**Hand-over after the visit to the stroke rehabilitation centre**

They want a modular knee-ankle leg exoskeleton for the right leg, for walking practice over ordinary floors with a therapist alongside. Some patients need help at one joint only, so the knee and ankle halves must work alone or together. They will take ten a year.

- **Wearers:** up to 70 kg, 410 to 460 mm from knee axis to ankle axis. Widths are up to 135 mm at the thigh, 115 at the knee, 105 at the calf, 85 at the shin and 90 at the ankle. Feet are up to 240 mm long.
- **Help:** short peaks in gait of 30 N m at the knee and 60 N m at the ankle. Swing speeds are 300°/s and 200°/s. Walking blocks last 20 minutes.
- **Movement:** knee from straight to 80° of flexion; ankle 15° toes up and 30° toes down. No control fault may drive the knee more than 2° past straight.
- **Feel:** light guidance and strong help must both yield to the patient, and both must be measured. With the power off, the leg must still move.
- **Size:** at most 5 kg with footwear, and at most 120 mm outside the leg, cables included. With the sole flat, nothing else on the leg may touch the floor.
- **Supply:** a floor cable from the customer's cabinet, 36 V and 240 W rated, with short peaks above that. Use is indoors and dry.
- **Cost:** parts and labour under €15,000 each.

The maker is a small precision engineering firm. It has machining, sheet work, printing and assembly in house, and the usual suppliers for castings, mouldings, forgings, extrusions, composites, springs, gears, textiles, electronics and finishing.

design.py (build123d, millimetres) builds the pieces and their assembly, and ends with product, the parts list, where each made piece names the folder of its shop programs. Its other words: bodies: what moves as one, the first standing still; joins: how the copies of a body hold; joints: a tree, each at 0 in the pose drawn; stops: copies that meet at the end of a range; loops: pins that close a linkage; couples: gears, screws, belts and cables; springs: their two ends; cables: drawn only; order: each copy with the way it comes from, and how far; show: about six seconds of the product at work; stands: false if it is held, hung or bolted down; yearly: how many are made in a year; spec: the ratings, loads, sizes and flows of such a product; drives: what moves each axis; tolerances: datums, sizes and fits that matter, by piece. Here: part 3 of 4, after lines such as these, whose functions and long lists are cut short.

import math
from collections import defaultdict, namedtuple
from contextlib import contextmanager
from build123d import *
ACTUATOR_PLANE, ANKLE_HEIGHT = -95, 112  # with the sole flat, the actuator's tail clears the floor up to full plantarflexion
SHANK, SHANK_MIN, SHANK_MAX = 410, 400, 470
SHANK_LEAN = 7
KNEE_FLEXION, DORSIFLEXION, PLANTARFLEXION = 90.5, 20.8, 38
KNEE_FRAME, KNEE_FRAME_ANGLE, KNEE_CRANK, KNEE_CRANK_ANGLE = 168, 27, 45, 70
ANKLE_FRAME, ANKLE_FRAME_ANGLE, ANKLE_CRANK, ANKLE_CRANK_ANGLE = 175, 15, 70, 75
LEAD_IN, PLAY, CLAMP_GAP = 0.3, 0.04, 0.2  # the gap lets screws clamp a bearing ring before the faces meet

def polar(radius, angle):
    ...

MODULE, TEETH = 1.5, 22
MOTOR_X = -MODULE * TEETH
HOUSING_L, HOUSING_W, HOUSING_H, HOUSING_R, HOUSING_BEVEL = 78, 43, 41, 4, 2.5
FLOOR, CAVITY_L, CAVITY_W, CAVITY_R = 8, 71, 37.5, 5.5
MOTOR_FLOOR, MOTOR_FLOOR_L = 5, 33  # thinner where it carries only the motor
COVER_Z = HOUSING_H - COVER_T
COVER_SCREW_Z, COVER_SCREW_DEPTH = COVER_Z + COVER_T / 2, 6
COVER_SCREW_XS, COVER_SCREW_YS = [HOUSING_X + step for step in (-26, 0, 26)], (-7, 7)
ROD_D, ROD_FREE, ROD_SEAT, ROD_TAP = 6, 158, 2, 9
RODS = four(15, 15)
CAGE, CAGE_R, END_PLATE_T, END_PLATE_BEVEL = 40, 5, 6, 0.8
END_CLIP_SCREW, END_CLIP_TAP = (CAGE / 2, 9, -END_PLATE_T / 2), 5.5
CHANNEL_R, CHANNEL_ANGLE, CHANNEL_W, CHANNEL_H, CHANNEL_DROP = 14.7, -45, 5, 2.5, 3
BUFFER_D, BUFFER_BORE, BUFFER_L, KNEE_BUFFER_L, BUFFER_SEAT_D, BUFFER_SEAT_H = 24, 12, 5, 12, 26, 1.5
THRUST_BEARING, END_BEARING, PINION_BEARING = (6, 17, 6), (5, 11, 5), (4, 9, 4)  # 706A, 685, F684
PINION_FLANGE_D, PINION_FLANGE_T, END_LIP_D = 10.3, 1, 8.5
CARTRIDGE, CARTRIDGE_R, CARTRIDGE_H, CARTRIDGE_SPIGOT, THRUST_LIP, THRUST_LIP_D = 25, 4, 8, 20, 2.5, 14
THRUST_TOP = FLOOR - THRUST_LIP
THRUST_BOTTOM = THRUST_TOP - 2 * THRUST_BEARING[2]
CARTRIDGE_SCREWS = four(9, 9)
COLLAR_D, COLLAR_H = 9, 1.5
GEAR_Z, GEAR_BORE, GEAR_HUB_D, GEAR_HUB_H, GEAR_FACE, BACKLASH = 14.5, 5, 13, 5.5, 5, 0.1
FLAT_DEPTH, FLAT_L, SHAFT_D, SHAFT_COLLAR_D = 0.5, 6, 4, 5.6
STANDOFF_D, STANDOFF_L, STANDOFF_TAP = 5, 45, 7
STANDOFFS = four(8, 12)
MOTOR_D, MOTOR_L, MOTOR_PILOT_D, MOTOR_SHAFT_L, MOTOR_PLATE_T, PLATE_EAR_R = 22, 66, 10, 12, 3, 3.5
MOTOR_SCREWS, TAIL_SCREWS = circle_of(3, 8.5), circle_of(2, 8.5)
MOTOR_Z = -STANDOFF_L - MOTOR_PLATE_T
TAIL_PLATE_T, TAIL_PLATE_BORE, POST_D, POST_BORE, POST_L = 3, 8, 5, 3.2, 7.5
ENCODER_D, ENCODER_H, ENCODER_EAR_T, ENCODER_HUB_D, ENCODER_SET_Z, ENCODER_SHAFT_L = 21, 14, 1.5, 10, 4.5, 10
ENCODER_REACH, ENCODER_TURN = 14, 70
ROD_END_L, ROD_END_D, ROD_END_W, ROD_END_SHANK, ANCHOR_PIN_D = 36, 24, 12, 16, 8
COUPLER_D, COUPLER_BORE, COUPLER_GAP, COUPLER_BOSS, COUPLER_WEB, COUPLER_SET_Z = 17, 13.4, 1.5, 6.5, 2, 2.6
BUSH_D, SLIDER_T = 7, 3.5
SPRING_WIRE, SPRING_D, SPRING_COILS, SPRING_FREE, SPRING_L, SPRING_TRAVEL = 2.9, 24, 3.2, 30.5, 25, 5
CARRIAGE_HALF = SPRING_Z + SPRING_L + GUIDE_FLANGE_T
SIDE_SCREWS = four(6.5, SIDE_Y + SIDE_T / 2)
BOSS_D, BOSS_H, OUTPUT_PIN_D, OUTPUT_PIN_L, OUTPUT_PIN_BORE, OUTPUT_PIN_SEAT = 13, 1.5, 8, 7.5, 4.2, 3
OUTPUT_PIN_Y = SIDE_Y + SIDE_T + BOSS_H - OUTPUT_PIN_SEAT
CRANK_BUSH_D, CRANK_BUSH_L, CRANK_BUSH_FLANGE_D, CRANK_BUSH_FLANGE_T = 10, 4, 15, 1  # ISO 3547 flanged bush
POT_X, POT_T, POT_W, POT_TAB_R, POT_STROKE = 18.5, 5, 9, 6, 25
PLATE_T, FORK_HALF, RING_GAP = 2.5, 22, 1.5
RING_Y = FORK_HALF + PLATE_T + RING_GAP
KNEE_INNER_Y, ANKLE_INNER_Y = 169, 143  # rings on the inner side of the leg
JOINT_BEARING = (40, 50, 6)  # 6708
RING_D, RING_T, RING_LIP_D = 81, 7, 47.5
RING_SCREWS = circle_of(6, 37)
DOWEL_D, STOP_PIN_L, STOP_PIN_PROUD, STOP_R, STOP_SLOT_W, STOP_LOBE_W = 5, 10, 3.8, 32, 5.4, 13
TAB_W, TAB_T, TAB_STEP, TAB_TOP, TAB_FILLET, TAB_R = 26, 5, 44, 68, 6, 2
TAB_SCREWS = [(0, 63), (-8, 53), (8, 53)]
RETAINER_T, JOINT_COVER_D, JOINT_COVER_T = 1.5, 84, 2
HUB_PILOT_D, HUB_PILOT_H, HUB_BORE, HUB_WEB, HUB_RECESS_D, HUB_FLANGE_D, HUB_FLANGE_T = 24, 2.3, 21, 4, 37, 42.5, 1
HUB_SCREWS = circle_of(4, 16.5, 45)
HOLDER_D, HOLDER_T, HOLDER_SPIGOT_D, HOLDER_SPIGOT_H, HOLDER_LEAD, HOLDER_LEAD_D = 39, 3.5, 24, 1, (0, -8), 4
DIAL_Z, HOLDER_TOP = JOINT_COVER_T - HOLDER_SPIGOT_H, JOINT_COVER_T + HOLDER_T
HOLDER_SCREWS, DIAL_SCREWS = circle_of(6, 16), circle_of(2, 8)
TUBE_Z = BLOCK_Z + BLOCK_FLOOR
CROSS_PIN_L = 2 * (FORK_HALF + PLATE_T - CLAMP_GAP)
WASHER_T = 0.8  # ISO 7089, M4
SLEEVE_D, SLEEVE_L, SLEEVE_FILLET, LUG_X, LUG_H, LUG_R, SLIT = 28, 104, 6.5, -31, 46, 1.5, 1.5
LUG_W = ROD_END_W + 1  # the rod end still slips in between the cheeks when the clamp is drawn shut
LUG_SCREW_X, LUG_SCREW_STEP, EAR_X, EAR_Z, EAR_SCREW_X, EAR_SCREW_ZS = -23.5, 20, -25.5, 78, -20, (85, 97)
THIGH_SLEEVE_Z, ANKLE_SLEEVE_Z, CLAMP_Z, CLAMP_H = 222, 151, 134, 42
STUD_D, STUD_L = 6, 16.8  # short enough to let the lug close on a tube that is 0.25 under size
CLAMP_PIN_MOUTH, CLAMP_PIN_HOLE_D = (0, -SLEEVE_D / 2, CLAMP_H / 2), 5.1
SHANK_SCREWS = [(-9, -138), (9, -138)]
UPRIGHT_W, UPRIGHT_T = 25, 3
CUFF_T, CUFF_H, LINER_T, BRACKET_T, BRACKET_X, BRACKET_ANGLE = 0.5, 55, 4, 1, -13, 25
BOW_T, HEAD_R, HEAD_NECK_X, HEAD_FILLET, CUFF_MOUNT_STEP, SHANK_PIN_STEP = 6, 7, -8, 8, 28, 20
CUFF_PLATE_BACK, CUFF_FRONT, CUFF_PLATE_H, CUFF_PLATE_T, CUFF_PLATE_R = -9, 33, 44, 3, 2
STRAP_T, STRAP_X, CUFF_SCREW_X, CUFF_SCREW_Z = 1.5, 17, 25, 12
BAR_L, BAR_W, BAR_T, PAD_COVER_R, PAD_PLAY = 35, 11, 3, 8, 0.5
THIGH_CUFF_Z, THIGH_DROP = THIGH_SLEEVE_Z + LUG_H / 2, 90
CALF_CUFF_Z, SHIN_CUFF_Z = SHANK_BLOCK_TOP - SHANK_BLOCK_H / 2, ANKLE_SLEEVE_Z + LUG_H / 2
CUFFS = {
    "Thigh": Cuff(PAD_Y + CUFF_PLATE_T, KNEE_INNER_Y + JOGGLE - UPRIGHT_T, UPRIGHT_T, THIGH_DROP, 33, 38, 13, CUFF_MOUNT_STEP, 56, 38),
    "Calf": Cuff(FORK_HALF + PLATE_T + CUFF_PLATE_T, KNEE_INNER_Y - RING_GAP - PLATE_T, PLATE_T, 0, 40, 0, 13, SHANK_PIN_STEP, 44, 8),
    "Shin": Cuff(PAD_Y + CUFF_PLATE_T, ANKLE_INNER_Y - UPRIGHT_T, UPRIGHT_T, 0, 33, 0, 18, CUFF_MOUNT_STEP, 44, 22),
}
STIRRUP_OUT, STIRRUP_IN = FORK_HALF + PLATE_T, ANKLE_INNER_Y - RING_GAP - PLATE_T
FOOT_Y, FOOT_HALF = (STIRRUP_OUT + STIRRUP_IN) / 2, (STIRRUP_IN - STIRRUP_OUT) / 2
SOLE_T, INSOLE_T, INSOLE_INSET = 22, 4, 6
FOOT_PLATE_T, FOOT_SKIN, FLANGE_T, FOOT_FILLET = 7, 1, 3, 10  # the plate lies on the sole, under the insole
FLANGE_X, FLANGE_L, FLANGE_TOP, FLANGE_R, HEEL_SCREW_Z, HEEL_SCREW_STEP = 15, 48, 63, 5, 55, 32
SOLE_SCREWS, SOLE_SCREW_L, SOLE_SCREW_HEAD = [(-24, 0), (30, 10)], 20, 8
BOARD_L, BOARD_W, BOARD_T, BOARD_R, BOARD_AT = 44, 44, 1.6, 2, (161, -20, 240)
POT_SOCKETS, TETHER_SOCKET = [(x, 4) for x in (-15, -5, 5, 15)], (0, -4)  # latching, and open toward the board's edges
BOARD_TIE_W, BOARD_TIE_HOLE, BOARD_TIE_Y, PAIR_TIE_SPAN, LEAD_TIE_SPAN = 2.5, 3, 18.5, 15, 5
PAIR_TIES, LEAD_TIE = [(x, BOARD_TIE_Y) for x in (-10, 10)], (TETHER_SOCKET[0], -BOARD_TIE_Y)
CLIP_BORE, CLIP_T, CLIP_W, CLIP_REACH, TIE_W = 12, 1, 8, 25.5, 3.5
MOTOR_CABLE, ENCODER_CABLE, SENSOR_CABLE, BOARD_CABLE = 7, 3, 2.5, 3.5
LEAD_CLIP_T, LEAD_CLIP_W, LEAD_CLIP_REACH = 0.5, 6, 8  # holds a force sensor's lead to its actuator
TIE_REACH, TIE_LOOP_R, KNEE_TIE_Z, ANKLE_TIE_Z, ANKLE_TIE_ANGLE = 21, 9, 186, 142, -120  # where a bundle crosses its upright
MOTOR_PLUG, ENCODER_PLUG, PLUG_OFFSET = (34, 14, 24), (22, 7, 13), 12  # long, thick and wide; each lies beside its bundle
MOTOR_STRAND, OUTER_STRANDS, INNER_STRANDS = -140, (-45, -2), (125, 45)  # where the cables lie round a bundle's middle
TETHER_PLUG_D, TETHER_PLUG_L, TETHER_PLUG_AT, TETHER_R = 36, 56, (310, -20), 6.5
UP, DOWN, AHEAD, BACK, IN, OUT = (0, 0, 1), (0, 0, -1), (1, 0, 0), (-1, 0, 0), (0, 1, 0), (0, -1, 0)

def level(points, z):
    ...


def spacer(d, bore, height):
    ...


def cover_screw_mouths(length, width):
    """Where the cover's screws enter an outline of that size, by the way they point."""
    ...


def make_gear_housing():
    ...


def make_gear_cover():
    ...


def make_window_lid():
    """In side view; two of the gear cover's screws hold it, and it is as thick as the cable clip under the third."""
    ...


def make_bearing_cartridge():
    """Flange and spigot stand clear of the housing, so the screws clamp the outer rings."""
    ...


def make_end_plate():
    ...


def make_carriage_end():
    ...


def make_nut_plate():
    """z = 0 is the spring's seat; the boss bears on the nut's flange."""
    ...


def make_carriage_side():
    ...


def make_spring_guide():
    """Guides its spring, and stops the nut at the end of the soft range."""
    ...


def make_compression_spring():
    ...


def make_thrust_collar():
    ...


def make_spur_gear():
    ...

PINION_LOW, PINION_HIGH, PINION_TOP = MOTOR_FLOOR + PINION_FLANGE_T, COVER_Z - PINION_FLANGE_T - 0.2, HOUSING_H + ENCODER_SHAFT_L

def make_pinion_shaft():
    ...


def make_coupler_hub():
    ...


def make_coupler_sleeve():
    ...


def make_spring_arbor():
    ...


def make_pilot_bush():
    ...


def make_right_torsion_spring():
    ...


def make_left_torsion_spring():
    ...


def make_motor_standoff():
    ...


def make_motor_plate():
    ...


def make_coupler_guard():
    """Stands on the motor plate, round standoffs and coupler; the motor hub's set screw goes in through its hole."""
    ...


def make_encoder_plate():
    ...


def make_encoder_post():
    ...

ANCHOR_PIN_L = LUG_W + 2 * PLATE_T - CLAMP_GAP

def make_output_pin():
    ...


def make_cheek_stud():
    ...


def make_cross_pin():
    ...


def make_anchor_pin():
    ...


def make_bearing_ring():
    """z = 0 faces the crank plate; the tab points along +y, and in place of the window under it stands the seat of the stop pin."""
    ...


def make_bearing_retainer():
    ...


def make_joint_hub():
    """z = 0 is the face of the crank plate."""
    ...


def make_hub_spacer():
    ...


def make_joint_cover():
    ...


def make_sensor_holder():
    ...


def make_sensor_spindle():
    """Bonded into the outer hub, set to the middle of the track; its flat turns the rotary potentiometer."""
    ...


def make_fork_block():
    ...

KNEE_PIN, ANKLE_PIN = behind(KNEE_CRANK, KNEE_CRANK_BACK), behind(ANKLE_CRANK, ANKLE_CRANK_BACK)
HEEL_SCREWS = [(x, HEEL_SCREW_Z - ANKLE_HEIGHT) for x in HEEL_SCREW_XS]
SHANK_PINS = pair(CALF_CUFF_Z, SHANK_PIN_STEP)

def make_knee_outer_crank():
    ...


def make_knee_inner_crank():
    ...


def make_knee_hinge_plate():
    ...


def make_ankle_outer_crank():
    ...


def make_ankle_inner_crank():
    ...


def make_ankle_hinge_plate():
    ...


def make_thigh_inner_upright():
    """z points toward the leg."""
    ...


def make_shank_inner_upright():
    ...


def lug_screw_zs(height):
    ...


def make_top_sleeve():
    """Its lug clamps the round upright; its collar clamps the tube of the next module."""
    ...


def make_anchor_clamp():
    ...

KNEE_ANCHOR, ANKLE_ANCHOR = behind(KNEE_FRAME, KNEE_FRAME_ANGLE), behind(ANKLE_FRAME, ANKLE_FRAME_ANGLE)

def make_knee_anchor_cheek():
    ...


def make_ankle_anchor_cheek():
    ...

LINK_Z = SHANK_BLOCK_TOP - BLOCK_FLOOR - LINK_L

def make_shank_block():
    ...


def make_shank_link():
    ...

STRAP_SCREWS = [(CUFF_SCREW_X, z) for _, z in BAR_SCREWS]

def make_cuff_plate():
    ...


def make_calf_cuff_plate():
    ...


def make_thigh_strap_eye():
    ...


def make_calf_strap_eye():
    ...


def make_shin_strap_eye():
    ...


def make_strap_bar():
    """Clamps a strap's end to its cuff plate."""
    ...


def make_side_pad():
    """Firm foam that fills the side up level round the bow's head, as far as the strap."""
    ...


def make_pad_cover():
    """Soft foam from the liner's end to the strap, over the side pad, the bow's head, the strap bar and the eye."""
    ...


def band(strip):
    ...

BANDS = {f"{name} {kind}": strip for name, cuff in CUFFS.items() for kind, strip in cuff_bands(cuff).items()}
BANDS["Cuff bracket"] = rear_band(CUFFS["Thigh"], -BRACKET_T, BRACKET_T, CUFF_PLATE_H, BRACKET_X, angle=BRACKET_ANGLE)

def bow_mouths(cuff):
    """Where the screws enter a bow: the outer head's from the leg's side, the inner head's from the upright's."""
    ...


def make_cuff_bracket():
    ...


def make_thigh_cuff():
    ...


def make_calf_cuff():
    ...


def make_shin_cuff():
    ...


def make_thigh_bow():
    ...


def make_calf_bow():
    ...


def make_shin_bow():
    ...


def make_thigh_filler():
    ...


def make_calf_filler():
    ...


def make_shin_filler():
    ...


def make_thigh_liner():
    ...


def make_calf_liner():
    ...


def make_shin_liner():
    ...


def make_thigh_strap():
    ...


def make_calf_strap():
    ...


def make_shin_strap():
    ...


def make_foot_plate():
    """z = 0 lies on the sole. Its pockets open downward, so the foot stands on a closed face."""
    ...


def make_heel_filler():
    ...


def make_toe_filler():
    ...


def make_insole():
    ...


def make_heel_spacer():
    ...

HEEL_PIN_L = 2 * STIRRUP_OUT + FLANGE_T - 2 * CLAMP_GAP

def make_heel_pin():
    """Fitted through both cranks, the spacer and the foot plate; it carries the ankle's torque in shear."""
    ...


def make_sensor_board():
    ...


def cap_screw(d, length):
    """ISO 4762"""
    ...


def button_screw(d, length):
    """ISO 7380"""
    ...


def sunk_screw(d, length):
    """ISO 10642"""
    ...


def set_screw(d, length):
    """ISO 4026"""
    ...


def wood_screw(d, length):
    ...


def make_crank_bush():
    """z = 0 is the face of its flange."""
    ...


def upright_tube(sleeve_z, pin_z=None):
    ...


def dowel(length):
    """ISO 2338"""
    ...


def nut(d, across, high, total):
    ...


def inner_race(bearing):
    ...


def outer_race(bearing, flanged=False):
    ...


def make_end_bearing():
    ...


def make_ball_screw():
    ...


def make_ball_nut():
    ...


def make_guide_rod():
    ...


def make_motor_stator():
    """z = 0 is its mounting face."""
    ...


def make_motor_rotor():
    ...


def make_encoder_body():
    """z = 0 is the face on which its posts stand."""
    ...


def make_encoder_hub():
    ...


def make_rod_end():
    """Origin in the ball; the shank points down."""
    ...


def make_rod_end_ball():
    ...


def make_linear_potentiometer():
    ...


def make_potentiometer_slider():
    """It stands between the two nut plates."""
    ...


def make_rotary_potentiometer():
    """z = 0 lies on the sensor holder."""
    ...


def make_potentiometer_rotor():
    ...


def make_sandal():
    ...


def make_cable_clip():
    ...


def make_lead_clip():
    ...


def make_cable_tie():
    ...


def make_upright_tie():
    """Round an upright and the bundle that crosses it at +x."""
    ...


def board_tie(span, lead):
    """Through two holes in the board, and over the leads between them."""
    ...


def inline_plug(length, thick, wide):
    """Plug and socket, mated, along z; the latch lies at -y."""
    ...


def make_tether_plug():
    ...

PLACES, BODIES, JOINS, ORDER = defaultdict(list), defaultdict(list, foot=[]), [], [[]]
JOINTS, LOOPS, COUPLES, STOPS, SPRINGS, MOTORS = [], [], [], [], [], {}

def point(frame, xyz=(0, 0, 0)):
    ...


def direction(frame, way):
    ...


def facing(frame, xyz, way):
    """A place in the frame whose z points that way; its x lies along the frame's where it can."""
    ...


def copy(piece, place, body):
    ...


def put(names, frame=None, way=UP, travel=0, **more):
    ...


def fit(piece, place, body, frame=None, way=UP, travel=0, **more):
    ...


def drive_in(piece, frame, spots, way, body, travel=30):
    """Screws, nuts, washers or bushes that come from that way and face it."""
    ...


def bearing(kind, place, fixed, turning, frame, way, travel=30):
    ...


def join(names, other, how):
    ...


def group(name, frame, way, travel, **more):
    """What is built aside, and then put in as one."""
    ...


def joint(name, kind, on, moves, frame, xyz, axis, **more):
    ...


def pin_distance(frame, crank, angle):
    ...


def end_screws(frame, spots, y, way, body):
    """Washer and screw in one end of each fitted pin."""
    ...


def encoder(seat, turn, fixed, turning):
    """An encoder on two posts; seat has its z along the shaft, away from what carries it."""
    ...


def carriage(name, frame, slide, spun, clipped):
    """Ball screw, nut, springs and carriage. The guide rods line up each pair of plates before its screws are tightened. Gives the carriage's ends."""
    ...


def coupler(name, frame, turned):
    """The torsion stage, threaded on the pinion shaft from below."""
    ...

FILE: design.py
def actuator(name, upper, lower, anchor, crank_pin, end_buffer, clip_on, distances, sprung_at=0):
    """A series elastic actuator between an anchor on the upper link and a crank pin on the lower one; distances holds the pins' distance at each end of the joint's range.
    clip_on: what carries the clip of the force sensor's lead; sprung_at: an angle off the stops, where the springs can work both ways. Gives its frame and its carriage's."""
    body, screw, pinion, rotor = (f"{name} {part}" for part in ("actuator", "screw", "pinion", "rotor"))
    reach = Vector(anchor) - Vector(crank_pin)
    eye = Plane(anchor, Vector(IN).cross(reach), reach).location
    frame = eye * Pos(0, 0, -ROD_END_L - HOUSING_H)
    slide, shaft = eye * Pos(0, 0, -reach.length), frame * Pos(MOTOR_X, 0, 0)
    spun, turned = frame * Rot(0, 0, -90), shaft * Rot(0, 0, -90 + 180 / TEETH)
    with group(body, frame, BACK, 120):
        housing = fit("Gear housing", frame, body)
        with group(f"{name} cartridge", frame, DOWN, 20):
            cartridge = fit("Bearing cartridge", frame, body)
            buffers = [fit("Stop buffer", facing(frame, (0, 0, -CARTRIDGE_H), DOWN), body, frame, DOWN, 20)]
            join(buffers, cartridge, "glue")
            for z in (THRUST_BOTTOM, THRUST_BOTTOM + THRUST_BEARING[2]):
                bearing("Thrust bearing", frame * Pos(0, 0, z), body, screw, frame, UP)
        drive_in("Cap screw M3x14", frame, level(CARTRIDGE_SCREWS, FLOOR), UP, body, 50)
        with group(f"{name} slide", frame, DOWN, 50):
            carriage_ends = carriage(name, frame, slide, spun, clip_on == "carriage")
        fit("Thrust collar", frame * Pos(0, 0, THRUST_TOP), screw, frame, UP, 50)
        fit("Lock nut M6", spun * Pos(0, 0, THRUST_TOP + COLLAR_H), screw, frame, UP, 50)
        drive_in("Cap screw M3x14", frame, level(RODS, FLOOR), UP, body, 50)
        with group(f"{name} end plate", frame, DOWN, 20):
            plate = fit("End plate", frame * Pos(0, 0, -ROD_FREE), body)
            join([fit("End bearing", frame * Pos(0, 0, -ROD_FREE - END_BEARING[2]), body, frame, UP, 30)], plate, "glue")  # the journal floats in it
            buffers.append(fit(end_buffer, frame * Pos(0, 0, -ROD_FREE - BUFFER_SEAT_H), body, frame, UP, 20))
            join(buffers[1:], plate, "glue")
            if clip_on == "end plate":
                seat = facing(frame * Pos(0, 0, -ROD_FREE), END_CLIP_SCREW, AHEAD)
                fit("Lead clip", seat, body, seat, UP, 20)
                drive_in("Button screw M3x5", seat, [(0, 0, LEAD_CLIP_T)], UP, body, 20)
        drive_in("Button screw M3x12", frame, level(RODS, -ROD_FREE - END_PLATE_T), DOWN, body)
        drive_in("Motor standoff", shaft, level(STANDOFFS, 0), DOWN, body)
        drive_in("Cap screw M3x10", shaft, level(STANDOFFS, MOTOR_FLOOR), UP, body, 50)
        outer, inner = bearing("Pinion bearing", facing(shaft, (0, 0, PINION_LOW), DOWN), body, pinion, frame, UP, 50)
        join([outer], housing, "glue")  # retaining compound on both rings: this bearing locates the shaft, which floats in the cover's
        join([inner], fit("Pinion shaft", turned, pinion, frame, UP, 80), "glue")
        gears = []
        for place, wheel in ((spun, screw), (turned, pinion)):
            gears.append(fit("Spur gear", place * Pos(0, 0, GEAR_Z), wheel, frame, UP, 50))
            drive_in("Set screw M3x4", place, [(GEAR_BORE / 2 - FLAT_DEPTH + 4, 0, GEAR_Z + GEAR_HUB_H / 2)], AHEAD, wheel, 25)
        with group(f"{name} gear cover", frame, UP, 30):
            cover = fit("Gear cover", frame, body)
            outer, _ = bearing("Pinion bearing", shaft * Pos(0, 0, COVER_Z - PINION_FLANGE_T), body, pinion, frame, DOWN)
            join([outer], cover, "glue")
            drive_in("Button screw M8x20", frame, [(0, 0, COVER_Z)], DOWN, body)
            put([copy("Rod end", eye, body), copy("Rod end ball", eye, upper)], frame, UP, 30)
        for way, mouths in cover_screw_mouths(HOUSING_L, HOUSING_W).items():
            if way != IN:
                drive_in("Button screw M3x6", frame, mouths, tuple(-c for c in way), body)
        fit("Window lid", facing(frame, (0, -HOUSING_W / 2, 0), OUT), body, frame, OUT, 30)
        drive_in("Cable clip", frame, [(COVER_SCREW_XS[0], -HOUSING_W / 2, COVER_SCREW_Z)], OUT, body)
        drive_in("Button screw M3x8", frame, [(x, -HOUSING_W / 2 - CLIP_T, COVER_SCREW_Z) for x in COVER_SCREW_XS], OUT, body)
        encoder(shaft * Pos(0, 0, HOUSING_H) * Rot(0, 0, ENCODER_TURN), turned * Pos(0, 0, HOUSING_H), body, pinion)
        lower_hub = coupler(name, frame, turned)
        with group(f"{name} motor", frame, DOWN, 130):
            MOTORS[name] = put([copy("Motor stator", shaft * Pos(0, 0, MOTOR_Z), body), copy("Motor rotor", turned * Pos(0, 0, MOTOR_Z), rotor)])
            motor_plate = fit("Motor plate", shaft * Pos(0, 0, MOTOR_Z), body, frame, UP, 20)
            drive_in("Button screw M2.5x6", shaft, level(MOTOR_SCREWS, -STANDOFF_L), UP, body)
            join([fit("Coupler guard", shaft * Pos(0, 0, -STANDOFF_L), body, frame, UP, 50)], motor_plate, "glue")
        drive_in("Button screw M3x8", shaft, level(STANDOFFS, MOTOR_Z), DOWN, body, 130)
        drive_in("Set screw M3x6", lower_hub, [(SHAFT_D / 2 - FLAT_DEPTH + 6, 0, COUPLER_SET_Z)], AHEAD, rotor, 20)
        tail = MOTOR_Z - MOTOR_L - TAIL_PLATE_T
        fit("Encoder plate", shaft * Pos(0, 0, tail), body, frame, DOWN, 60)
        drive_in("Button screw M2.5x6", shaft, level(TAIL_SCREWS, tail), DOWN, body, 60)
        encoder(facing(shaft * Rot(0, 0, ENCODER_TURN), (0, 0, tail), DOWN), facing(turned, (0, 0, tail), DOWN), body, rotor)
    fit("Anchor pin", facing(eye, (0, ANCHOR_PIN_L / 2, 0), OUT), upper, frame, OUT, 50)
    for way in (OUT, IN):
        side = way[1]
        end_screws(eye, [(0, 0)], side * (LUG_W / 2 + PLATE_T), way, upper)
        drive_in("Output pin", slide, [(0, side * OUTPUT_PIN_Y, 0)], way, f"{name} carriage", 20)
        drive_in("Button screw M4x12", slide, [(0, side * (OUTPUT_PIN_Y + OUTPUT_PIN_L), 0)], way, f"{name} carriage", 25)
    STOPS.extend({"joint": name, "at": limit, "between": [end, buffer]} for limit, end, buffer in zip(sorted(distances, key=distances.get), carriage_ends, buffers))
    joint(f"{name} anchor", "hinge", upper, body, eye, (0, 0, 0), IN, range=[-10, 10])
    joint(f"{name} stroke", "slide", body, f"{name} nut", slide, (0, 0, 0), UP, range=sorted(reach.length - d for d in distances.values()))
    joint(f"{name} springs", "slide", f"{name} nut", f"{name} carriage", slide, (0, 0, 0), UP, range=[-SPRING_TRAVEL, SPRING_TRAVEL], **({"after": {name: sprung_at}} if sprung_at else {}))
    joint(f"{name} screw", "hinge", body, screw, frame, (0, 0, 0), UP)
    joint(f"{name} pinion", "hinge", body, pinion, shaft, (0, 0, 0), UP)
    LOOPS.append({"between": [f"{name} carriage", lower], "at": list(crank_pin), "axis": list(IN)})
    COUPLES.append({"follows": f"{name} pinion", "drive": f"{name} screw", "ratio": -1, "between": gears[::-1]})
    return frame, slide


def hinge_unit(upper_frame, lower_frame, y, way, plate, upper, lower, crank_pin=None, stops=()):
    """Ring, bearing, hub and plate; way leads from the plate to the ring. stops: the joint and its angles at which a pin in the ring ends the travel."""
    ring_at, hub_at = facing(upper_frame, (0, y, 0), way), facing(lower_frame, (0, y - way[1] * RING_GAP, 0), way)
    ring = fit("Bearing ring", ring_at, upper)
    if stops:
        stop_pin = fit("Stop pin", ring_at * Pos(0, STOP_R, -STOP_PIN_PROUD), upper, ring_at, DOWN, 20)
        join([stop_pin], ring, "press")
    bearing("Joint bearing", ring_at * Pos(0, 0, RING_T - JOINT_BEARING[2]), upper, lower, ring_at, UP)
    fit("Bearing retainer", ring_at * Pos(0, 0, RING_T), upper, ring_at, UP, 20)
    if way == IN:
        drive_in("Button screw M3x8", ring_at, level(RING_SCREWS[::2], RING_T + RETAINER_T), UP, upper)
    hub = fit("Joint hub", hub_at, lower, ring_at, UP, 30)
    if way == OUT:
        join([fit("Sensor spindle", hub_at * Pos(0, 0, HUB_WEB), lower, ring_at, UP, 20)], hub, "glue")
    fit("Hub spacer", hub_at, lower, ring_at, DOWN, 20)
    plate_at = facing(lower_frame, (0, y - way[1] * RING_GAP + PLATE_T * (way == OUT), 0), OUT)
    plate = fit(plate, plate_at, lower, ring_at, DOWN, 20)
    drive_in("Sunk screw M3x6", hub_at, level(HUB_SCREWS, -PLATE_T), DOWN, lower)
    STOPS.extend({"joint": name, "at": limit, "between": [stop_pin, plate]} for name, limit in stops)
    if crank_pin:
        bush_at = facing(lower_frame, side_view([crank_pin], way[1] * (FORK_HALF - CRANK_BUSH_FLANGE_T))[0], way)
        join([fit("Crank bush", bush_at, lower, ring_at, DOWN, 20)], plate, "press")


def side_view(points, y):
    return [(x, y, z) for x, z in points]


def cross_pins(frame, spots, body):
    return put([copy("Cross pin", facing(frame, spot, IN), body) for spot in side_view(spots, -CROSS_PIN_L / 2)], frame, OUT, 60)


def fork(name, upper_frame, lower_frame, upper, lower, crank_pin, stops=()):
    """Block, round upright and the two outer hinge units."""
    block = fit("Fork block", upper_frame, upper)
    tube = fit(f"{name.title()} upright tube", upper_frame * Pos(0, 0, TUBE_Z), upper, upper_frame, UP, 40)
    join([tube, *cross_pins(upper_frame, TAB_SCREWS[:1], upper)], block, "glue")
    for way, side in ((OUT, "outer"), (IN, "inner")):
        with group(f"{name} {side} hinge", upper_frame, way, 30):
            hinge_unit(upper_frame, lower_frame, way[1] * RING_Y, way, f"{name.title()} {side} crank", upper, lower, crank_pin, [(name, limit) for limit in stops])
        drive_in("Button screw M4x12", upper_frame, side_view(TAB_SCREWS, way[1] * (RING_Y + TAB_T)), way, upper)
    return tube


def clamp_bolts(frame, z, height, cheek_piece, body):
    """A lug is closed by two bolts, or, where it carries anchor cheeks, by screws in both ends of two fitted studs."""
    half, spots = LUG_W / 2, [(LUG_SCREW_X, z + up) for up in lug_screw_zs(height)]
    if not cheek_piece:
        drive_in("Cap screw M5x20", frame, side_view(spots, -half), OUT, body, 40)
        drive_in("Lock nut M5", frame, side_view(spots, half), IN, body, 15)
        return
    for y, way in ((-half, OUT), (half + PLATE_T, IN)):
        fit(cheek_piece, facing(frame, (0, y, 0), OUT), body, frame, way, 20)
    drive_in("Cheek stud", frame, side_view(spots, STUD_L / 2), OUT, body)
    for way in (OUT, IN):
        drive_in("Button screw M4x8", frame, side_view(spots, way[1] * (half + PLATE_T)), way, body, 15)


def sleeve(frame, z, tube, body, cheek_piece=None):
    name = fit("Top sleeve", frame * Pos(0, 0, z), body, frame, UP, 100)
    join([name], tube, "clamp")
    clamp_bolts(frame, z, LUG_H, cheek_piece, body)
    return name


def anchor_clamp(frame, tube, body):
    name = fit("Anchor clamp", frame * Pos(0, 0, CLAMP_Z), body, frame, UP, 180)
    dowel_pin = fit("Clamp pin", facing(frame * Pos(0, 0, CLAMP_Z), CLAMP_PIN_MOUTH, IN), body, frame, OUT, 40)
    clamp_bolts(frame, CLAMP_Z, CLAMP_H, "Knee anchor cheek", body)
    join([name], tube, "clamp")
    join([dowel_pin], name, "press")
    join([dowel_pin], tube, "glue")


def collar_screws(frame, z, body):
    drive_in("Cap screw M4x12", frame, [(EAR_SCREW_X, -LUG_W / 2, z + up) for up in EAR_SCREW_ZS], OUT, body)


def bolted(frame, spots, y, grip, screw, nut_piece, body):
    """Button heads toward the leg, nuts on the inner side's far face."""
    drive_in(screw, frame, side_view(spots, y), OUT, body, 25)
    drive_in(nut_piece, frame, side_view(spots, y + grip), IN, body, 20)


def inner_side(upper_frame, lower_frame, y, plate, upright, upper, lower):
    hinge_unit(upper_frame, lower_frame, y, IN, plate, upper, lower)
    fit(upright, facing(upper_frame, (0, y, 0), OUT), upper, upper_frame, OUT, 20)
    bolted(upper_frame, TAB_SCREWS, y - UPRIGHT_T, UPRIGHT_T + TAB_T, "Button screw M4x14", "Lock nut M4", upper)

def cuff(name, frame, z, mount, plate_piece, upright, body):
    """Shell and bow between the cuff plate on its mount and the inner upright; then eye, strap and foam. A driver reaches the outer screws through the inner head's threads."""
    size, at = CUFFS[name], frame * Pos(0, 0, z)
    sunk, tapped = bow_mouths(size)
    plate = fit(plate_piece, facing(at, (0, size.outer, 0), OUT), body, frame, IN, 30)
    with group(f"{name} shell", frame, BACK, 90):
        shell = fit(f"{name} cuff", at, body)
        join([fit(f"{name} bow", at, body, frame, AHEAD, 130)], shell, "glue")
        if size.drop:
            join([fit("Cuff bracket", at, body, frame, OUT, 30), fit("Cuff bracket", at * Pos(0, size.outer + size.inner, -size.drop) * Rot(180, 0, 0), body, frame, IN, 30)], shell, "glue")
        fillers = [fit(f"{name} filler", at * Pos(0, 0, side * (CUFF_H + size.bow) / 4), body, frame, (0, 0, side), 40) for side in (1, -1)]
        join(fillers, shell, "glue")
        join(fillers, fit(f"{name} liner", at, body, frame, UP, 60), "glue")
    join([mount, shell], plate, "glue")
    join([shell], upright, "glue")
    drive_in("Sunk screw M4x16", at, sunk, IN, body, 20)
    far = size.inner + size.upright + CUFF_PLATE_T
    fit(f"{name} strap eye", facing(at, (0, far, -size.drop), OUT), body, frame, IN, 20)
    drive_in("Button screw M4x12", at, [(x, far, up) for x, _, up in tapped], IN, body, 20)
    strap = BANDS[f"{name} strap"]
    with group(f"{name} strap", frame, UP, 0, in_place="threaded"):
        webbing = fit(f"{name} strap", at, body)
        for tape in (f"{name} loop tape", f"{name} hook tape"):
            join([fit(tape, at * Pos(0, 0, strap.slope * (strap.y - BANDS[tape].y)), body, frame, UP, 60)], webbing, "sew")
    drive_in("Strap bar", at, [(CUFF_SCREW_X, size.outer + STRAP_T, 0)], IN, body, 15)
    drive_in("Sunk screw M3x8", at, side_view(STRAP_SCREWS, size.outer + STRAP_T + BAR_T), IN, body, 15)
    for (_, y, _), face, up, way in ((sunk[0], size.outer, 0, IN), (tapped[0], size.inner, -size.drop, OUT)):
        pad = fit("Side pad", facing(at, (0, y, up), OUT), body, frame, way, 15)
        join([shell, *drive_in("Pad cover", at, [(0, face + way[1] * (CUFF_T + BOW_T), up)], way, body, 15)], pad, "glue")


def joint_cover(name, upper_frame, lower_frame, upper, lower):
    y = -RING_Y - RING_T - RETAINER_T
    at = facing(upper_frame, (0, y, 0), OUT)
    with group(f"{name} cover", at, UP, 20):
        fit("Joint cover", at, upper)
        fit("Sensor holder", at, upper, at, UP, 20)
        drive_in("Button screw M2.5x6", at, level(HOLDER_SCREWS, HOLDER_TOP), UP, upper)
        put([copy("Rotary potentiometer", at * Pos(0, 0, DIAL_Z), upper), copy("Potentiometer rotor", facing(lower_frame, (0, y - DIAL_Z, 0), OUT), lower)], at, DOWN, 20)
        drive_in("Button screw M2.5x8", at, level(DIAL_SCREWS, HOLDER_TOP), UP, upper)
    drive_in("Button screw M3x8", at, level(RING_SCREWS, JOINT_COVER_T), UP, upper)


FOOT = Pos(0, ACTUATOR_PLANE, ANKLE_HEIGHT)
SOLE = Pos(0, ACTUATOR_PLANE + FOOT_Y, 0)
LOWER_SHANK = FOOT * Rot(0, -SHANK_LEAN, 0)
UPPER_SHANK = LOWER_SHANK * Pos(0, 0, SHANK)
THIGH = UPPER_SHANK
ANKLE_RANGE, KNEE_RANGE = [-DORSIFLEXION - SHANK_LEAN, PLANTARFLEXION - SHANK_LEAN], [0, KNEE_FLEXION]

# foot
fit("Sandal", SOLE, "foot")
fit("Foot plate", SOLE * Pos(0, 0, SOLE_T), "foot", path=[[0, 0, 1], [-220, 0, 0]])
drive_in("Sole screw", SOLE, level(SOLE_SCREWS, SOLE_T + FOOT_PLATE_T), UP, "foot")
fit("Heel filler", SOLE * Pos(0, 0, SOLE_T), "foot", SOLE, BACK, 90)
fit("Toe filler", SOLE * Pos(0, 0, SOLE_T), "foot", SOLE, AHEAD, 190)
join(["Foot plate-1", "Heel filler-1", "Toe filler-1"], "Sandal-1", "glue")
fit("Insole", SOLE * Pos(0, 0, SOLE_T + FOOT_PLATE_T), "foot", path=[[0, 0, 1], [280, 0, 0]])
join(["Foot plate-1", "Heel filler-1", "Toe filler-1"], "Insole-1", "glue")

# ankle module
with group("ankle outer side", FOOT, OUT, 60):
    ankle_tube = fork("ankle", LOWER_SHANK, FOOT, "lower shank", "foot", ANKLE_PIN)
    fit("Heel spacer", facing(FOOT, (FLANGE_X, FORK_HALF, HEEL_SCREWS[0][1]), OUT), "foot", FOOT, DOWN, 30)
    drive_in("Heel pin", FOOT, side_view(HEEL_SCREWS, HEEL_PIN_L + CLAMP_GAP - STIRRUP_OUT), OUT, "foot", 60)
    end_screws(FOOT, HEEL_SCREWS, -STIRRUP_OUT, OUT, "foot")
    ankle_sleeve = sleeve(LOWER_SHANK, ANKLE_SLEEVE_Z, ankle_tube, "lower shank", "Ankle anchor cheek")
    ANKLE_ACTUATOR, ANKLE_CARRIAGE = actuator("ankle", "lower shank", "foot", point(LOWER_SHANK, side_view([ANKLE_ANCHOR], 0)[0]), point(FOOT, side_view([ANKLE_PIN], 0)[0]), "Stop buffer", "carriage",
                                              {limit: pin_distance(ANKLE_FRAME, ANKLE_CRANK, ANKLE_CRANK_ANGLE - SHANK_LEAN - limit) for limit in ANKLE_RANGE})
    joint_cover("ankle", LOWER_SHANK, FOOT, "lower shank", "foot")
end_screws(FOOT, HEEL_SCREWS, STIRRUP_OUT + FLANGE_T, IN, "foot")
with group("ankle inner side", FOOT, IN, 40):
    inner_side(LOWER_SHANK, FOOT, ANKLE_INNER_Y, "Ankle hinge plate", "Shank inner upright", "lower shank", "foot")
bolted(FOOT, HEEL_SCREWS, STIRRUP_IN - FLANGE_T, FLANGE_T + PLATE_T, "Button screw M5x12", "Lock nut M5", "foot")
cuff("Shin", LOWER_SHANK, SHIN_CUFF_Z, ankle_sleeve, "Cuff plate", "Shank inner upright-1", "lower shank")

# knee module
with group("knee module", LOWER_SHANK, UP, 120):
    knee_tube = fork("knee", THIGH, UPPER_SHANK, "thigh", "upper shank", KNEE_PIN, KNEE_RANGE)
    with group("shank link", UPPER_SHANK, DOWN, 50):
        fit("Shank block", UPPER_SHANK, "upper shank")
        fit("Shank link", UPPER_SHANK * Pos(0, 0, LINK_Z), "upper shank", UPPER_SHANK, DOWN, 40)
        join(["Shank link-1"], "Shank block-1", "glue")
    cross_pins(UPPER_SHANK, SHANK_PINS, "upper shank")
    drive_in("Black washer M4", UPPER_SHANK, side_view(SHANK_PINS, -FORK_HALF - PLATE_T), OUT, "upper shank")
    for screw, spot in zip(("Black button screw M4x8", "Button screw M4x8"), side_view(SHANK_PINS, -FORK_HALF - PLATE_T - WASHER_T)):
        drive_in(screw, UPPER_SHANK, [spot], OUT, "upper shank")
    drive_in("Button screw M4x12", UPPER_SHANK, side_view(SHANK_SCREWS, -FORK_HALF - PLATE_T), OUT, "upper shank")
    anchor_clamp(THIGH, knee_tube, "thigh")
    thigh_sleeve = sleeve(THIGH, THIGH_SLEEVE_Z, knee_tube, "thigh")
    collar_screws(THIGH, THIGH_SLEEVE_Z, "thigh")
    KNEE_ACTUATOR, KNEE_CARRIAGE = actuator("knee", "thigh", "upper shank", point(THIGH, side_view([KNEE_ANCHOR], 0)[0]), point(UPPER_SHANK, side_view([KNEE_PIN], 0)[0]), "Knee stop buffer", "end plate",
                                            {limit: pin_distance(KNEE_FRAME, KNEE_CRANK, 180 - KNEE_CRANK_ANGLE - limit) for limit in KNEE_RANGE}, 15)
    joint_cover("knee", THIGH, UPPER_SHANK, "thigh", "upper shank")
    with group("knee inner side", THIGH, IN, 40):
        inner_side(THIGH, UPPER_SHANK, KNEE_INNER_Y, "Knee hinge plate", "Thigh inner upright", "thigh", "upper shank")
    cuff("Calf", UPPER_SHANK, CALF_CUFF_Z, "Knee inner crank-1", "Calf cuff plate", "Knee hinge plate-1", "upper shank")
    cuff("Thigh", THIGH, THIGH_CUFF_Z, thigh_sleeve, "Cuff plate", "Thigh inner upright-1", "thigh")
collar_screws(LOWER_SHANK, ANKLE_SLEEVE_Z, "lower shank")

JOINTS[:0] = [
    {"name": "ankle", "type": "hinge", "on": "foot", "moves": "lower shank", "at": point(FOOT), "axis": list(OUT), "range": ANKLE_RANGE, "after": {"ankle springs": 0}},
    {"name": "shank length", "type": "slide", "on": "lower shank", "moves": "upper shank", "at": point(LOWER_SHANK, (0, 0, ANKLE_SLEEVE_Z + SLEEVE_L)), "axis": direction(LOWER_SHANK, UP),
     "range": [SHANK_MIN - SHANK, SHANK_MAX - SHANK], "comes_out": True, "holds_by": [ankle_sleeve, "Shank link-1"]},
    {"name": "knee", "type": "hinge", "on": "upper shank", "moves": "thigh", "at": point(THIGH), "axis": list(OUT), "range": KNEE_RANGE, "after": {"knee springs": 0}},
]
STOPS.append({"joint": "shank length", "at": SHANK_MIN - SHANK, "between": ["Shank block-1", ankle_sleeve]})


# ================================================================ harness
GROUND, CABLES = Pos(0, ACTUATOR_PLANE, 0), []
BOARD = GROUND * Pos(BOARD_AT)
TETHER_PLUG = facing(GROUND, (*TETHER_PLUG_AT, TETHER_PLUG_D / 2), AHEAD)


def via(body, frame, *stations):
    """Stations of a cable on one body: a place, or a place and its heading."""
    pairs = [station if len(station) == 2 else (station, None) for station in stations]
    return [(body, Vector(point(frame, xyz)), way and Vector(direction(frame, way)).normalized()) for xyz, way in pairs]


def headed(stations):
    """Gives each station that has none a heading between its neighbours."""
    around = lambda k: (stations[k][1] - stations[max(k - 1, 0)][1], stations[min(k + 1, len(stations) - 1)][1] - stations[k][1])
    return [(body, at, way or sum((leg.normalized() for leg in around(k) if leg.length), Vector()).normalized()) for k, (body, at, way) in enumerate(stations)]


def strand(trunk, angle, radius):
    """One cable of a bundle, at that angle and radius from the bundle's middle."""
    across, sideways = polar(radius, angle)
    return [(body, at + Vector(IN).cross(way) * across + Vector(IN) * sideways, way) for body, at, way in trunk]


def cable(d, finish, *runs):
    CABLES.append({"d": d, "finish": finish, "through": [[body, list(at), list(way)] for body, at, way in headed(sum(runs, []))]})


def on_cable(station):
    return Plane(station[1], Vector(IN).cross(station[2]), station[2]).location


def to_tether(angle):
    """One cable's way down the hanging bundle and into the tether's plug."""
    return strand(TETHER, angle, TETHER_R), via("foot", TETHER_PLUG, *[((*polar(TETHER_R, angle), z), UP) for z in (-25, 0)])


def harness(name, frame, loop, lead, pot_run, dial_run, plug, breaks, ties, angles, sockets, colours, first, skip, join_at):
    """One module's five cables: up behind the motor, through the clip, over the loop to the plug, and down the lead to the tether.
    Each comes apart from the other module's: motor and encoders at their inline plugs (breaks: the encoders' stations), the potentiometers at the board.
    ties: the stations that are tied; angles: where the two encoders' and the two potentiometers' cables lie in the bundle."""
    body, tail = f"{name} actuator", MOTOR_Z - MOTOR_L
    clip = via(body, frame, *[((COVER_SCREW_XS[0] - CLIP_REACH, CLIP_BORE / 2 - HOUSING_W / 2, z), UP) for z in (COVER_SCREW_Z - 35, COVER_SCREW_Z)])
    trunk = headed(clip + loop + lead)
    falling = trunk[len(clip + loop):]
    motor, encoders, sensors = ((CLIP_BORE - d) / 2 for d in (MOTOR_CABLE, ENCODER_CABLE, SENSOR_CABLE))

    def plugged(k, d, start, before, station, after, angle, radius, piece, size):
        """A cable from its unit to an inline plug beside that station, and the tether's lead from there on."""
        beside = math.copysign(90, angle)
        at = on_cable(strand([station], beside, PLUG_OFFSET)[0]) * Rot(0, 0, beside + 90)
        fit(piece, at, station[0], GROUND, OUT, 30)
        mouths = [via(station[0], at, ((0, 0, end * size[0] / 2), UP)) for end in (-1, 1)]
        cable(d, colours[k], start, strand(before, angle, radius), mouths[0])
        cable(d, colours[k], mouths[1], strand(after, angle, radius), *to_tether(first + 51 * k))

    last = len(clip + loop) - 1
    plugged(0, MOTOR_CABLE, via(body, frame, ((MOTOR_X - MOTOR_D / 2, 0, tail + 6), BACK)), trunk[:last - 1], trunk[last], falling[skip:], MOTOR_STRAND, motor, plug, MOTOR_PLUG)
    starts = (via(body, frame, ((MOTOR_X - ENCODER_D / 2, 0, tail - TAIL_PLATE_T - POST_L - ENCODER_H / 2), BACK), ((-58, -6, tail - 2), (-1, -1, 5)), ((-63, -11, tail + 35), UP)),
              via(body, frame, ((MOTOR_X - ENCODER_D / 2, 0, HOUSING_H + POST_L + ENCODER_H / 2), BACK)))
    for k, start, joins_at, n, angle in zip((1, 2), starts, (0, 3), breaks, angles):
        plugged(k, ENCODER_CABLE, start, trunk[joins_at:n], trunk[n], trunk[n + 1:], angle, encoders, "Encoder plug", ENCODER_PLUG)
    lying = BOARD_T + SENSOR_CABLE / 2
    drops = [via("lower shank", BOARD, ((x, BOARD_TIE_Y + 14, lying + 14), DOWN), ((x, BOARD_TIE_Y, lying), OUT), ((x, y, lying), OUT)) for x, y in sockets]
    cable(SENSOR_CABLE, colours[3], pot_run, strand(trunk, angles[2], sensors), drops[0])
    dial = via(*dial_run[:2], ((HOLDER_LEAD[0], -RING_Y - RING_T - RETAINER_T - DIAL_Z, HOLDER_LEAD[1]), OUT), ((0, -42, HOLDER_LEAD[1]), OUT), ((0, -51, 3), UP), *dial_run[2:])
    cable(SENSOR_CABLE, colours[4], dial, strand(falling[join_at:], angles[3], sensors), drops[1])
    for k in ties:
        fit("Cable tie", on_cable(trunk[k]), trunk[k][0], in_place="tied")


def under_carriage(along):
    """A place on the lead's way across the corner of the carriage, just clear of the screw heads."""
    return tuple(Vector(*polar(CHANNEL_R, CHANNEL_ANGLE), -CARRIAGE_HALF - SLIDER_T - CHANNEL_DROP) + SLANT * along)


SLANT, POT_LEAD = Vector(polar(1, CHANNEL_ANGLE + 90)), (POT_X + POT_T / 2, 0, 14 - CARRIAGE_HALF)
CARRIAGE_CLIP_EYE = tuple(Vector(*SIDE_SCREWS[2], -CARRIAGE_HALF - SLIDER_T - LEAD_CLIP_T - SENSOR_CABLE / 2) + polar(LEAD_CLIP_REACH, CHANNEL_ANGLE))
END_CLIP_EYE = (CAGE / 2 + LEAD_CLIP_T + SENSOR_CABLE / 2, END_CLIP_SCREW[1] - LEAD_CLIP_REACH)
TETHER = headed(via("lower shank", GROUND, ((178, -20, 293), (1, 0, -1.3)), (211, -20, 215)) + via("foot", GROUND, (250, -20, 52), ((TETHER_PLUG_AT[0] - 26, -20, TETHER_PLUG_D / 2 + 2), AHEAD)))[:-1]
# The knee's force sensor: a service loop in front of the cage takes up the stroke. From a clip on the end plate the lead turns out ahead of the crank and runs back clear of its face;
# it is fast to the actuator at both ends, so the crank swings past without pulling on it.
KNEE_POT_RUN = (via("knee carriage", KNEE_CARRIAGE, (POT_LEAD, AHEAD))
                + via("knee actuator", KNEE_ACTUATOR, ((47, 1, -96), AHEAD), ((60, 1, -112), DOWN), *[((*END_CLIP_EYE, z), DOWN) for z in (-ROD_FREE, -ROD_FREE - END_PLATE_T)], ((35, 0, -176), AHEAD),
                      ((53, -6, -170), (3, -2, 0.5)), ((62, -25, -180), (0, -1, -1.3)), ((40, -32, -193), BACK), (8, -32, -181), (-18, -32, -155), (-54, -32, -108), ((-65, -31, -32), UP)))
# The ankle's: the heel spacer comes up to the cage's front, so the lead turns back under the carriage to a clip on its outer side, and hangs in a loop behind the crank.
ANKLE_POT_RUN = (via("ankle carriage", ANKLE_CARRIAGE, (POT_LEAD, tuple(SLANT)), ((28, 7, -29), DOWN), *[(at, tuple(-SLANT)) for at in (under_carriage(15), under_carriage(-7), CARRIAGE_CLIP_EYE)],
                     ((-11, -32, -52), DOWN), ((-28, -32, -74), BACK), ((-56, -29, -44), (-0.4, 0, 1)))
                 + via("ankle actuator", ANKLE_ACTUATOR, (-64, -21, -60)))
harness("knee", KNEE_ACTUATOR,
        via("thigh", THIGH, (-134, -16, 143), (-115, -17, 186), (-84, -21, 210), (-64, -23, 213), ((-38, -21, 208), (4, 0, -1.6))),
        via("thigh", THIGH, ((0, -TIE_REACH, KNEE_TIE_Z), (4, 0, -3)), (29, -27, 150), (52, -40, 110), (62, -54, 36))  # outside the sweep of the actuator's tail
        + via("upper shank", GROUND, (42, -54, 467), (76, -46, 414)) + via("lower shank", GROUND, (110, -30, 376), (141, -16, 336)),
        KNEE_POT_RUN, ("thigh", THIGH, (-3, -46, 44), (-9, -40, 88), (-6, -38, 128), (8, -34, 152)),
        "Knee plug", (10, 11), (0, 3, 9, 12, 13, 14), INNER_STRANDS + OUTER_STRANDS, POT_SOCKETS[2:], ("black rubber", "black rubber", "black rubber", "#23307e plastic", "#23307e plastic"), 0, 0, 1)
harness("ankle", ANKLE_ACTUATOR,
        via("ankle actuator", ANKLE_ACTUATOR, ((-68, -15.5, 45), UP), ((-75, -16, 61), (-1, 0, 1)), ((-91, -16, 68), BACK), ((-114, -20, 40), DOWN), (-109, -27, -4), ((-84, -37, -32), AHEAD))
        + via("lower shank", LOWER_SHANK, (-88, -40, 80), (-42, -40, 117), ((*polar(TIE_REACH, ANKLE_TIE_ANGLE), ANKLE_TIE_Z), (3, -0.5, 3.4)), (12, -24, 172), ((38, -23, 202), (2, 0, 2.2))),
        via("lower shank", LOWER_SHANK, (62, -24, 229), (86, -28, 241), (114, -30, 240), (143, -30, 224)),
        ANKLE_POT_RUN, ("lower shank", LOWER_SHANK, (0, -46, 48), (4, -30, 100), (24, -24, 160)),
        "Ankle plug", (5, 6), (3, 15), OUTER_STRANDS + INNER_STRANDS, POT_SOCKETS[:2], ("black rubber", "white plastic", "white plastic", "#23307e plastic", "#b5361f plastic"), 153, 1, 0)
hanging, entering = to_tether(306)
cable(BOARD_CABLE, "#c8551e plastic", via("lower shank", BOARD, *[((*spot, BOARD_T + BOARD_CABLE / 2), OUT) for spot in (TETHER_SOCKET, LEAD_TIE)], ((3, -34, 18), UP), ((22, -22, 33), (3, 2, 0))), hanging[1:], entering)
for frame, z, angle, body in ((THIGH, KNEE_TIE_Z, -90, "thigh"), (LOWER_SHANK, ANKLE_TIE_Z, ANKLE_TIE_ANGLE, "lower shank")):
    tie = fit("Upright tie", frame * Pos(0, 0, z) * Rot(0, 0, angle), body, in_place="tied")
    join([tie], knee_tube if body == "thigh" else ankle_tube, "tie")
board = fit("Sensor board", BOARD, "lower shank", GROUND, DOWN, 20)
for piece, spots in (("Pair tie", PAIR_TIES), ("Lead tie", [LEAD_TIE])):
    join([fit(piece, BOARD * Pos(spot), "lower shank", in_place="tied") for spot in spots], board, "tie")
fit("Tether plug", TETHER_PLUG, "foot", GROUND, UP, 40)


def copies(piece, shape):
    return [place * shape for place in PLACES[piece]]


if __name__ == "__main__":
    assembly = Compound(children=[
        *copies("Gear housing", make_gear_housing()),  # Gear housing
        *copies("Gear cover", make_gear_cover()),  # Gear cover
        *copies("Window lid", make_window_lid()),  # Window lid
        *copies("Bearing cartridge", make_bearing_cartridge()),  # Bearing cartridge
        *copies("End plate", make_end_plate()),  # End plate
        *copies("Carriage end", make_carriage_end()),  # Carriage end
        *copies("Nut plate", make_nut_plate()),  # Nut plate
        *copies("Carriage side", make_carriage_side()),  # Carriage side
        *copies("Spring guide", make_spring_guide()),  # Spring guide
        *copies("Compression spring", make_compression_spring()),  # Compression spring
        *copies("Thrust collar", make_thrust_collar()),  # Thrust collar
        *copies("Spur gear", make_spur_gear()),  # Spur gear
        *copies("Pinion shaft", make_pinion_shaft()),  # Pinion shaft
        *copies("Coupler hub", make_coupler_hub()),  # Coupler hub
        *copies("Coupler sleeve", make_coupler_sleeve()),  # Coupler sleeve
        *copies("Spring arbor", make_spring_arbor()),  # Spring arbor
        *copies("Pilot bush", make_pilot_bush()),  # Pilot bush
        *copies("Right torsion spring", make_right_torsion_spring()),  # Right torsion spring
        *copies("Left torsion spring", make_left_torsion_spring()),  # Left torsion spring
        *copies("Motor standoff", make_motor_standoff()),  # Motor standoff
        *copies("Motor plate", make_motor_plate()),  # Motor plate
        *copies("Coupler guard", make_coupler_guard()),  # Coupler guard
        *copies("Encoder plate", make_encoder_plate()),  # Encoder plate
        *copies("Encoder post", make_encoder_post()),  # Encoder post
        *copies("Output pin", make_output_pin()),  # Output pin
        *copies("Anchor pin", make_anchor_pin()),  # Anchor pin
        *copies("Cheek stud", make_cheek_stud()),  # Cheek stud
        *copies("Cross pin", make_cross_pin()),  # Cross pin
        *copies("Heel pin", make_heel_pin()),  # Heel pin
        *copies("Bearing ring", make_bearing_ring()),  # Bearing ring
        *copies("Bearing retainer", make_bearing_retainer()),  # Bearing retainer
        *copies("Joint hub", make_joint_hub()),  # Joint hub
        *copies("Hub spacer", make_hub_spacer()),  # Hub spacer
        *copies("Joint cover", make_joint_cover()),  # Joint cover
        *copies("Sensor holder", make_sensor_holder()),  # Sensor holder
        *copies("Sensor spindle", make_sensor_spindle()),  # Sensor spindle
        *copies("Fork block", make_fork_block()),  # Fork block
        *copies("Heel spacer", make_heel_spacer()),  # Heel spacer
        *copies("Knee outer crank", make_knee_outer_crank()),  # Knee outer crank
        *copies("Knee inner crank", make_knee_inner_crank()),  # Knee inner crank
        *copies("Knee hinge plate", make_knee_hinge_plate()),  # Knee hinge plate
        *copies("Ankle outer crank", make_ankle_outer_crank()),  # Ankle outer crank
        *copies("Ankle inner crank", make_ankle_inner_crank()),  # Ankle inner crank
        *copies("Ankle hinge plate", make_ankle_hinge_plate()),  # Ankle hinge plate
        *copies("Thigh inner upright", make_thigh_inner_upright()),  # Thigh inner upright
        *copies("Shank inner upright", make_shank_inner_upright()),  # Shank inner upright
        *copies("Top sleeve", make_top_sleeve()),  # Top sleeve
        *copies("Anchor clamp", make_anchor_clamp()),  # Anchor clamp
        *copies("Knee anchor cheek", make_knee_anchor_cheek()),  # Knee anchor cheek
        *copies("Ankle anchor cheek", make_ankle_anchor_cheek()),  # Ankle anchor cheek
        *copies("Shank block", make_shank_block()),  # Shank block
        *copies("Shank link", make_shank_link()),  # Shank link
        *copies("Cuff plate", make_cuff_plate()),  # Cuff plate
        *copies("Calf cuff plate", make_calf_cuff_plate()),  # Calf cuff plate
        *copies("Thigh strap eye", make_thigh_strap_eye()),  # Thigh strap eye
        *copies("Calf strap eye", make_calf_strap_eye()),  # Calf strap eye
        *copies("Shin strap eye", make_shin_strap_eye()),  # Shin strap eye
        *copies("Strap bar", make_strap_bar()),  # Strap bar
        *copies("Side pad", make_side_pad()),  # Side pad
        *copies("Pad cover", make_pad_cover()),  # Pad cover
        *copies("Cuff bracket", make_cuff_bracket()),  # Cuff bracket
        *copies("Thigh cuff", make_thigh_cuff()),  # Thigh cuff
        *copies("Calf cuff", make_calf_cuff()),  # Calf cuff
        *copies("Shin cuff", make_shin_cuff()),  # Shin cuff
        *copies("Thigh bow", make_thigh_bow()),  # Thigh bow
        *copies("Calf bow", make_calf_bow()),  # Calf bow
        *copies("Shin bow", make_shin_bow()),  # Shin bow
        *copies("Thigh filler", make_thigh_filler()),  # Thigh filler
        *copies("Calf filler", make_calf_filler()),  # Calf filler
        *copies("Shin filler", make_shin_filler()),  # Shin filler
        *copies("Thigh liner", make_thigh_liner()),  # Thigh liner
        *copies("Calf liner", make_calf_liner()),  # Calf liner
        *copies("Shin liner", make_shin_liner()),  # Shin liner
        *copies("Thigh strap", make_thigh_strap()),  # Thigh strap
        *copies("Calf strap", make_calf_strap()),  # Calf strap
        *copies("Shin strap", make_shin_strap()),  # Shin strap
        *copies("Foot plate", make_foot_plate()),  # Foot plate
        *copies("Heel filler", make_heel_filler()),  # Heel filler
        *copies("Toe filler", make_toe_filler()),  # Toe filler
        *copies("Insole", make_insole()),  # Insole
        *copies("Sensor board", make_sensor_board()),  # Sensor board
        *copies("Motor stator", make_motor_stator()),  # Motor stator
        *copies("Motor rotor", make_motor_rotor()),  # Motor rotor
        *copies("Encoder", make_encoder_body()),  # Encoder
        *copies("Encoder hub", make_encoder_hub()),  # Encoder hub
        *copies("Ball screw", make_ball_screw()),  # Ball screw
        *copies("Ball nut", make_ball_nut()),  # Ball nut
        *copies("Guide rod", make_guide_rod()),  # Guide rod
        *copies("Guide bush", spacer(BUSH_D, ROD_D + PLAY, SLIDER_T)),  # Guide bush
        *copies("Crank bush", make_crank_bush()),  # Crank bush
        *copies("Rod end", make_rod_end()),  # Rod end
        *copies("Rod end ball", make_rod_end_ball()),  # Rod end ball
        *copies("Linear potentiometer", make_linear_potentiometer()),  # Linear potentiometer
        *copies("Potentiometer slider", make_potentiometer_slider()),  # Potentiometer slider
        *copies("Rotary potentiometer", make_rotary_potentiometer()),  # Rotary potentiometer
        *copies("Potentiometer rotor", make_potentiometer_rotor()),  # Potentiometer rotor
        *copies("Joint bearing outer ring", outer_race(JOINT_BEARING)),  # Joint bearing outer ring
        *copies("Joint bearing inner ring", inner_race(JOINT_BEARING)),  # Joint bearing inner ring
        *copies("Thrust bearing outer ring", outer_race(THRUST_BEARING)),  # Thrust bearing outer ring
        *copies("Thrust bearing inner ring", inner_race(THRUST_BEARING)),  # Thrust bearing inner ring
        *copies("Pinion bearing outer ring", outer_race(PINION_BEARING, True)),  # Pinion bearing outer ring
        *copies("Pinion bearing inner ring", inner_race(PINION_BEARING)),  # Pinion bearing inner ring
        *copies("End bearing", make_end_bearing()),  # End bearing
        *copies("Ankle upright tube", upright_tube(ANKLE_SLEEVE_Z)),  # Ankle upright tube
        *copies("Knee upright tube", upright_tube(THIGH_SLEEVE_Z, CLAMP_Z + CLAMP_PIN_MOUTH[2])),  # Knee upright tube
        *copies("Stop buffer", spacer(BUFFER_D, BUFFER_BORE, BUFFER_L)),  # Stop buffer
        *copies("Knee stop buffer", spacer(BUFFER_D, BUFFER_BORE, KNEE_BUFFER_L)),  # Knee stop buffer
        *copies("Sandal", make_sandal()),  # Sandal
        *copies("Thigh hook tape", band(BANDS["Thigh hook tape"])),  # Thigh hook tape
        *copies("Thigh loop tape", band(BANDS["Thigh loop tape"])),  # Thigh loop tape
        *copies("Calf hook tape", band(BANDS["Calf hook tape"])),  # Calf hook tape
        *copies("Calf loop tape", band(BANDS["Calf loop tape"])),  # Calf loop tape
        *copies("Shin hook tape", band(BANDS["Shin hook tape"])),  # Shin hook tape
        *copies("Shin loop tape", band(BANDS["Shin loop tape"])),  # Shin loop tape
        *copies("Cable clip", make_cable_clip()),  # Cable clip
        *copies("Lead clip", make_lead_clip()),  # Lead clip
        *copies("Cable tie", make_cable_tie()),  # Cable tie
        *copies("Upright tie", make_upright_tie()),  # Upright tie
        *copies("Pair tie", board_tie(PAIR_TIE_SPAN, SENSOR_CABLE)),  # Pair tie
        *copies("Lead tie", board_tie(LEAD_TIE_SPAN, BOARD_CABLE)),  # Lead tie
        *copies("Knee plug", inline_plug(*MOTOR_PLUG)),  # Knee plug
        *copies("Ankle plug", inline_plug(*MOTOR_PLUG)),  # Ankle plug
        *copies("Encoder plug", inline_plug(*ENCODER_PLUG)),  # Encoder plug
        *copies("Tether plug", make_tether_plug()),  # Tether plug
        *copies("Stop pin", dowel(STOP_PIN_L)),  # Stop pin
        *copies("Clamp pin", dowel(SLEEVE_D)),  # Clamp pin
        *copies("Lock nut M6", nut(6, 10, 5.2, 7)),  # Lock nut M6
        *copies("Lock nut M5", nut(5, 8, 4.7, 6.2)),  # Lock nut M5
        *copies("Lock nut M4", nut(4, 7, 3.2, 5)),  # Lock nut M4
        *copies("Washer M5", spacer(10, 5.3, 1)),  # Washer M5
        *copies("Black washer M4", spacer(9, 4.3, WASHER_T)),  # Black washer M4
        *copies("Button screw M2.5x6", button_screw(2.5, 6)),  # Button screw M2.5x6
        *copies("Button screw M2.5x8", button_screw(2.5, 8)),  # Button screw M2.5x8
        *copies("Button screw M3x5", button_screw(3, 5)),  # Button screw M3x5
        *copies("Button screw M3x6", button_screw(3, 6)),  # Button screw M3x6
        *copies("Button screw M3x8", button_screw(3, 8)),  # Button screw M3x8
        *copies("Button screw M3x12", button_screw(3, 12)),  # Button screw M3x12
        *copies("Button screw M4x8", button_screw(4, 8)),  # Button screw M4x8
        *copies("Black button screw M4x8", button_screw(4, 8)),  # Black button screw M4x8
        *copies("Button screw M4x12", button_screw(4, 12)),  # Button screw M4x12
        *copies("Button screw M4x14", button_screw(4, 14)),  # Button screw M4x14
        *copies("Button screw M5x8", button_screw(5, 8)),  # Button screw M5x8
        *copies("Button screw M5x12", button_screw(5, 12)),  # Button screw M5x12
        *copies("Button screw M8x20", button_screw(8, 20)),  # Button screw M8x20
        *copies("Cap screw M3x10", cap_screw(3, 10)),  # Cap screw M3x10
        *copies("Cap screw M3x14", cap_screw(3, 14)),  # Cap screw M3x14
        *copies("Cap screw M4x12", cap_screw(4, 12)),  # Cap screw M4x12
        *copies("Cap screw M5x20", cap_screw(5, 20)),  # Cap screw M5x20
        *copies("Set screw M3x4", set_screw(3, 4)),  # Set screw M3x4
        *copies("Set screw M3x6", set_screw(3, 6)),  # Set screw M3x6

        *copies("Sunk screw M3x6", sunk_screw(3, 6)),  # Sunk screw M3x6
        *copies("Sunk screw M3x8", sunk_screw(3, 8)),  # Sunk screw M3x8
        *copies("Sunk screw M4x16", sunk_screw(4, 16)),  # Sunk screw M4x16
        *copies("Sole screw", wood_screw(4, SOLE_SCREW_L)),  # Sole screw
    ])


def made(folder, material, finish):
    return {"folder": folder, "material": material, "finish": finish}
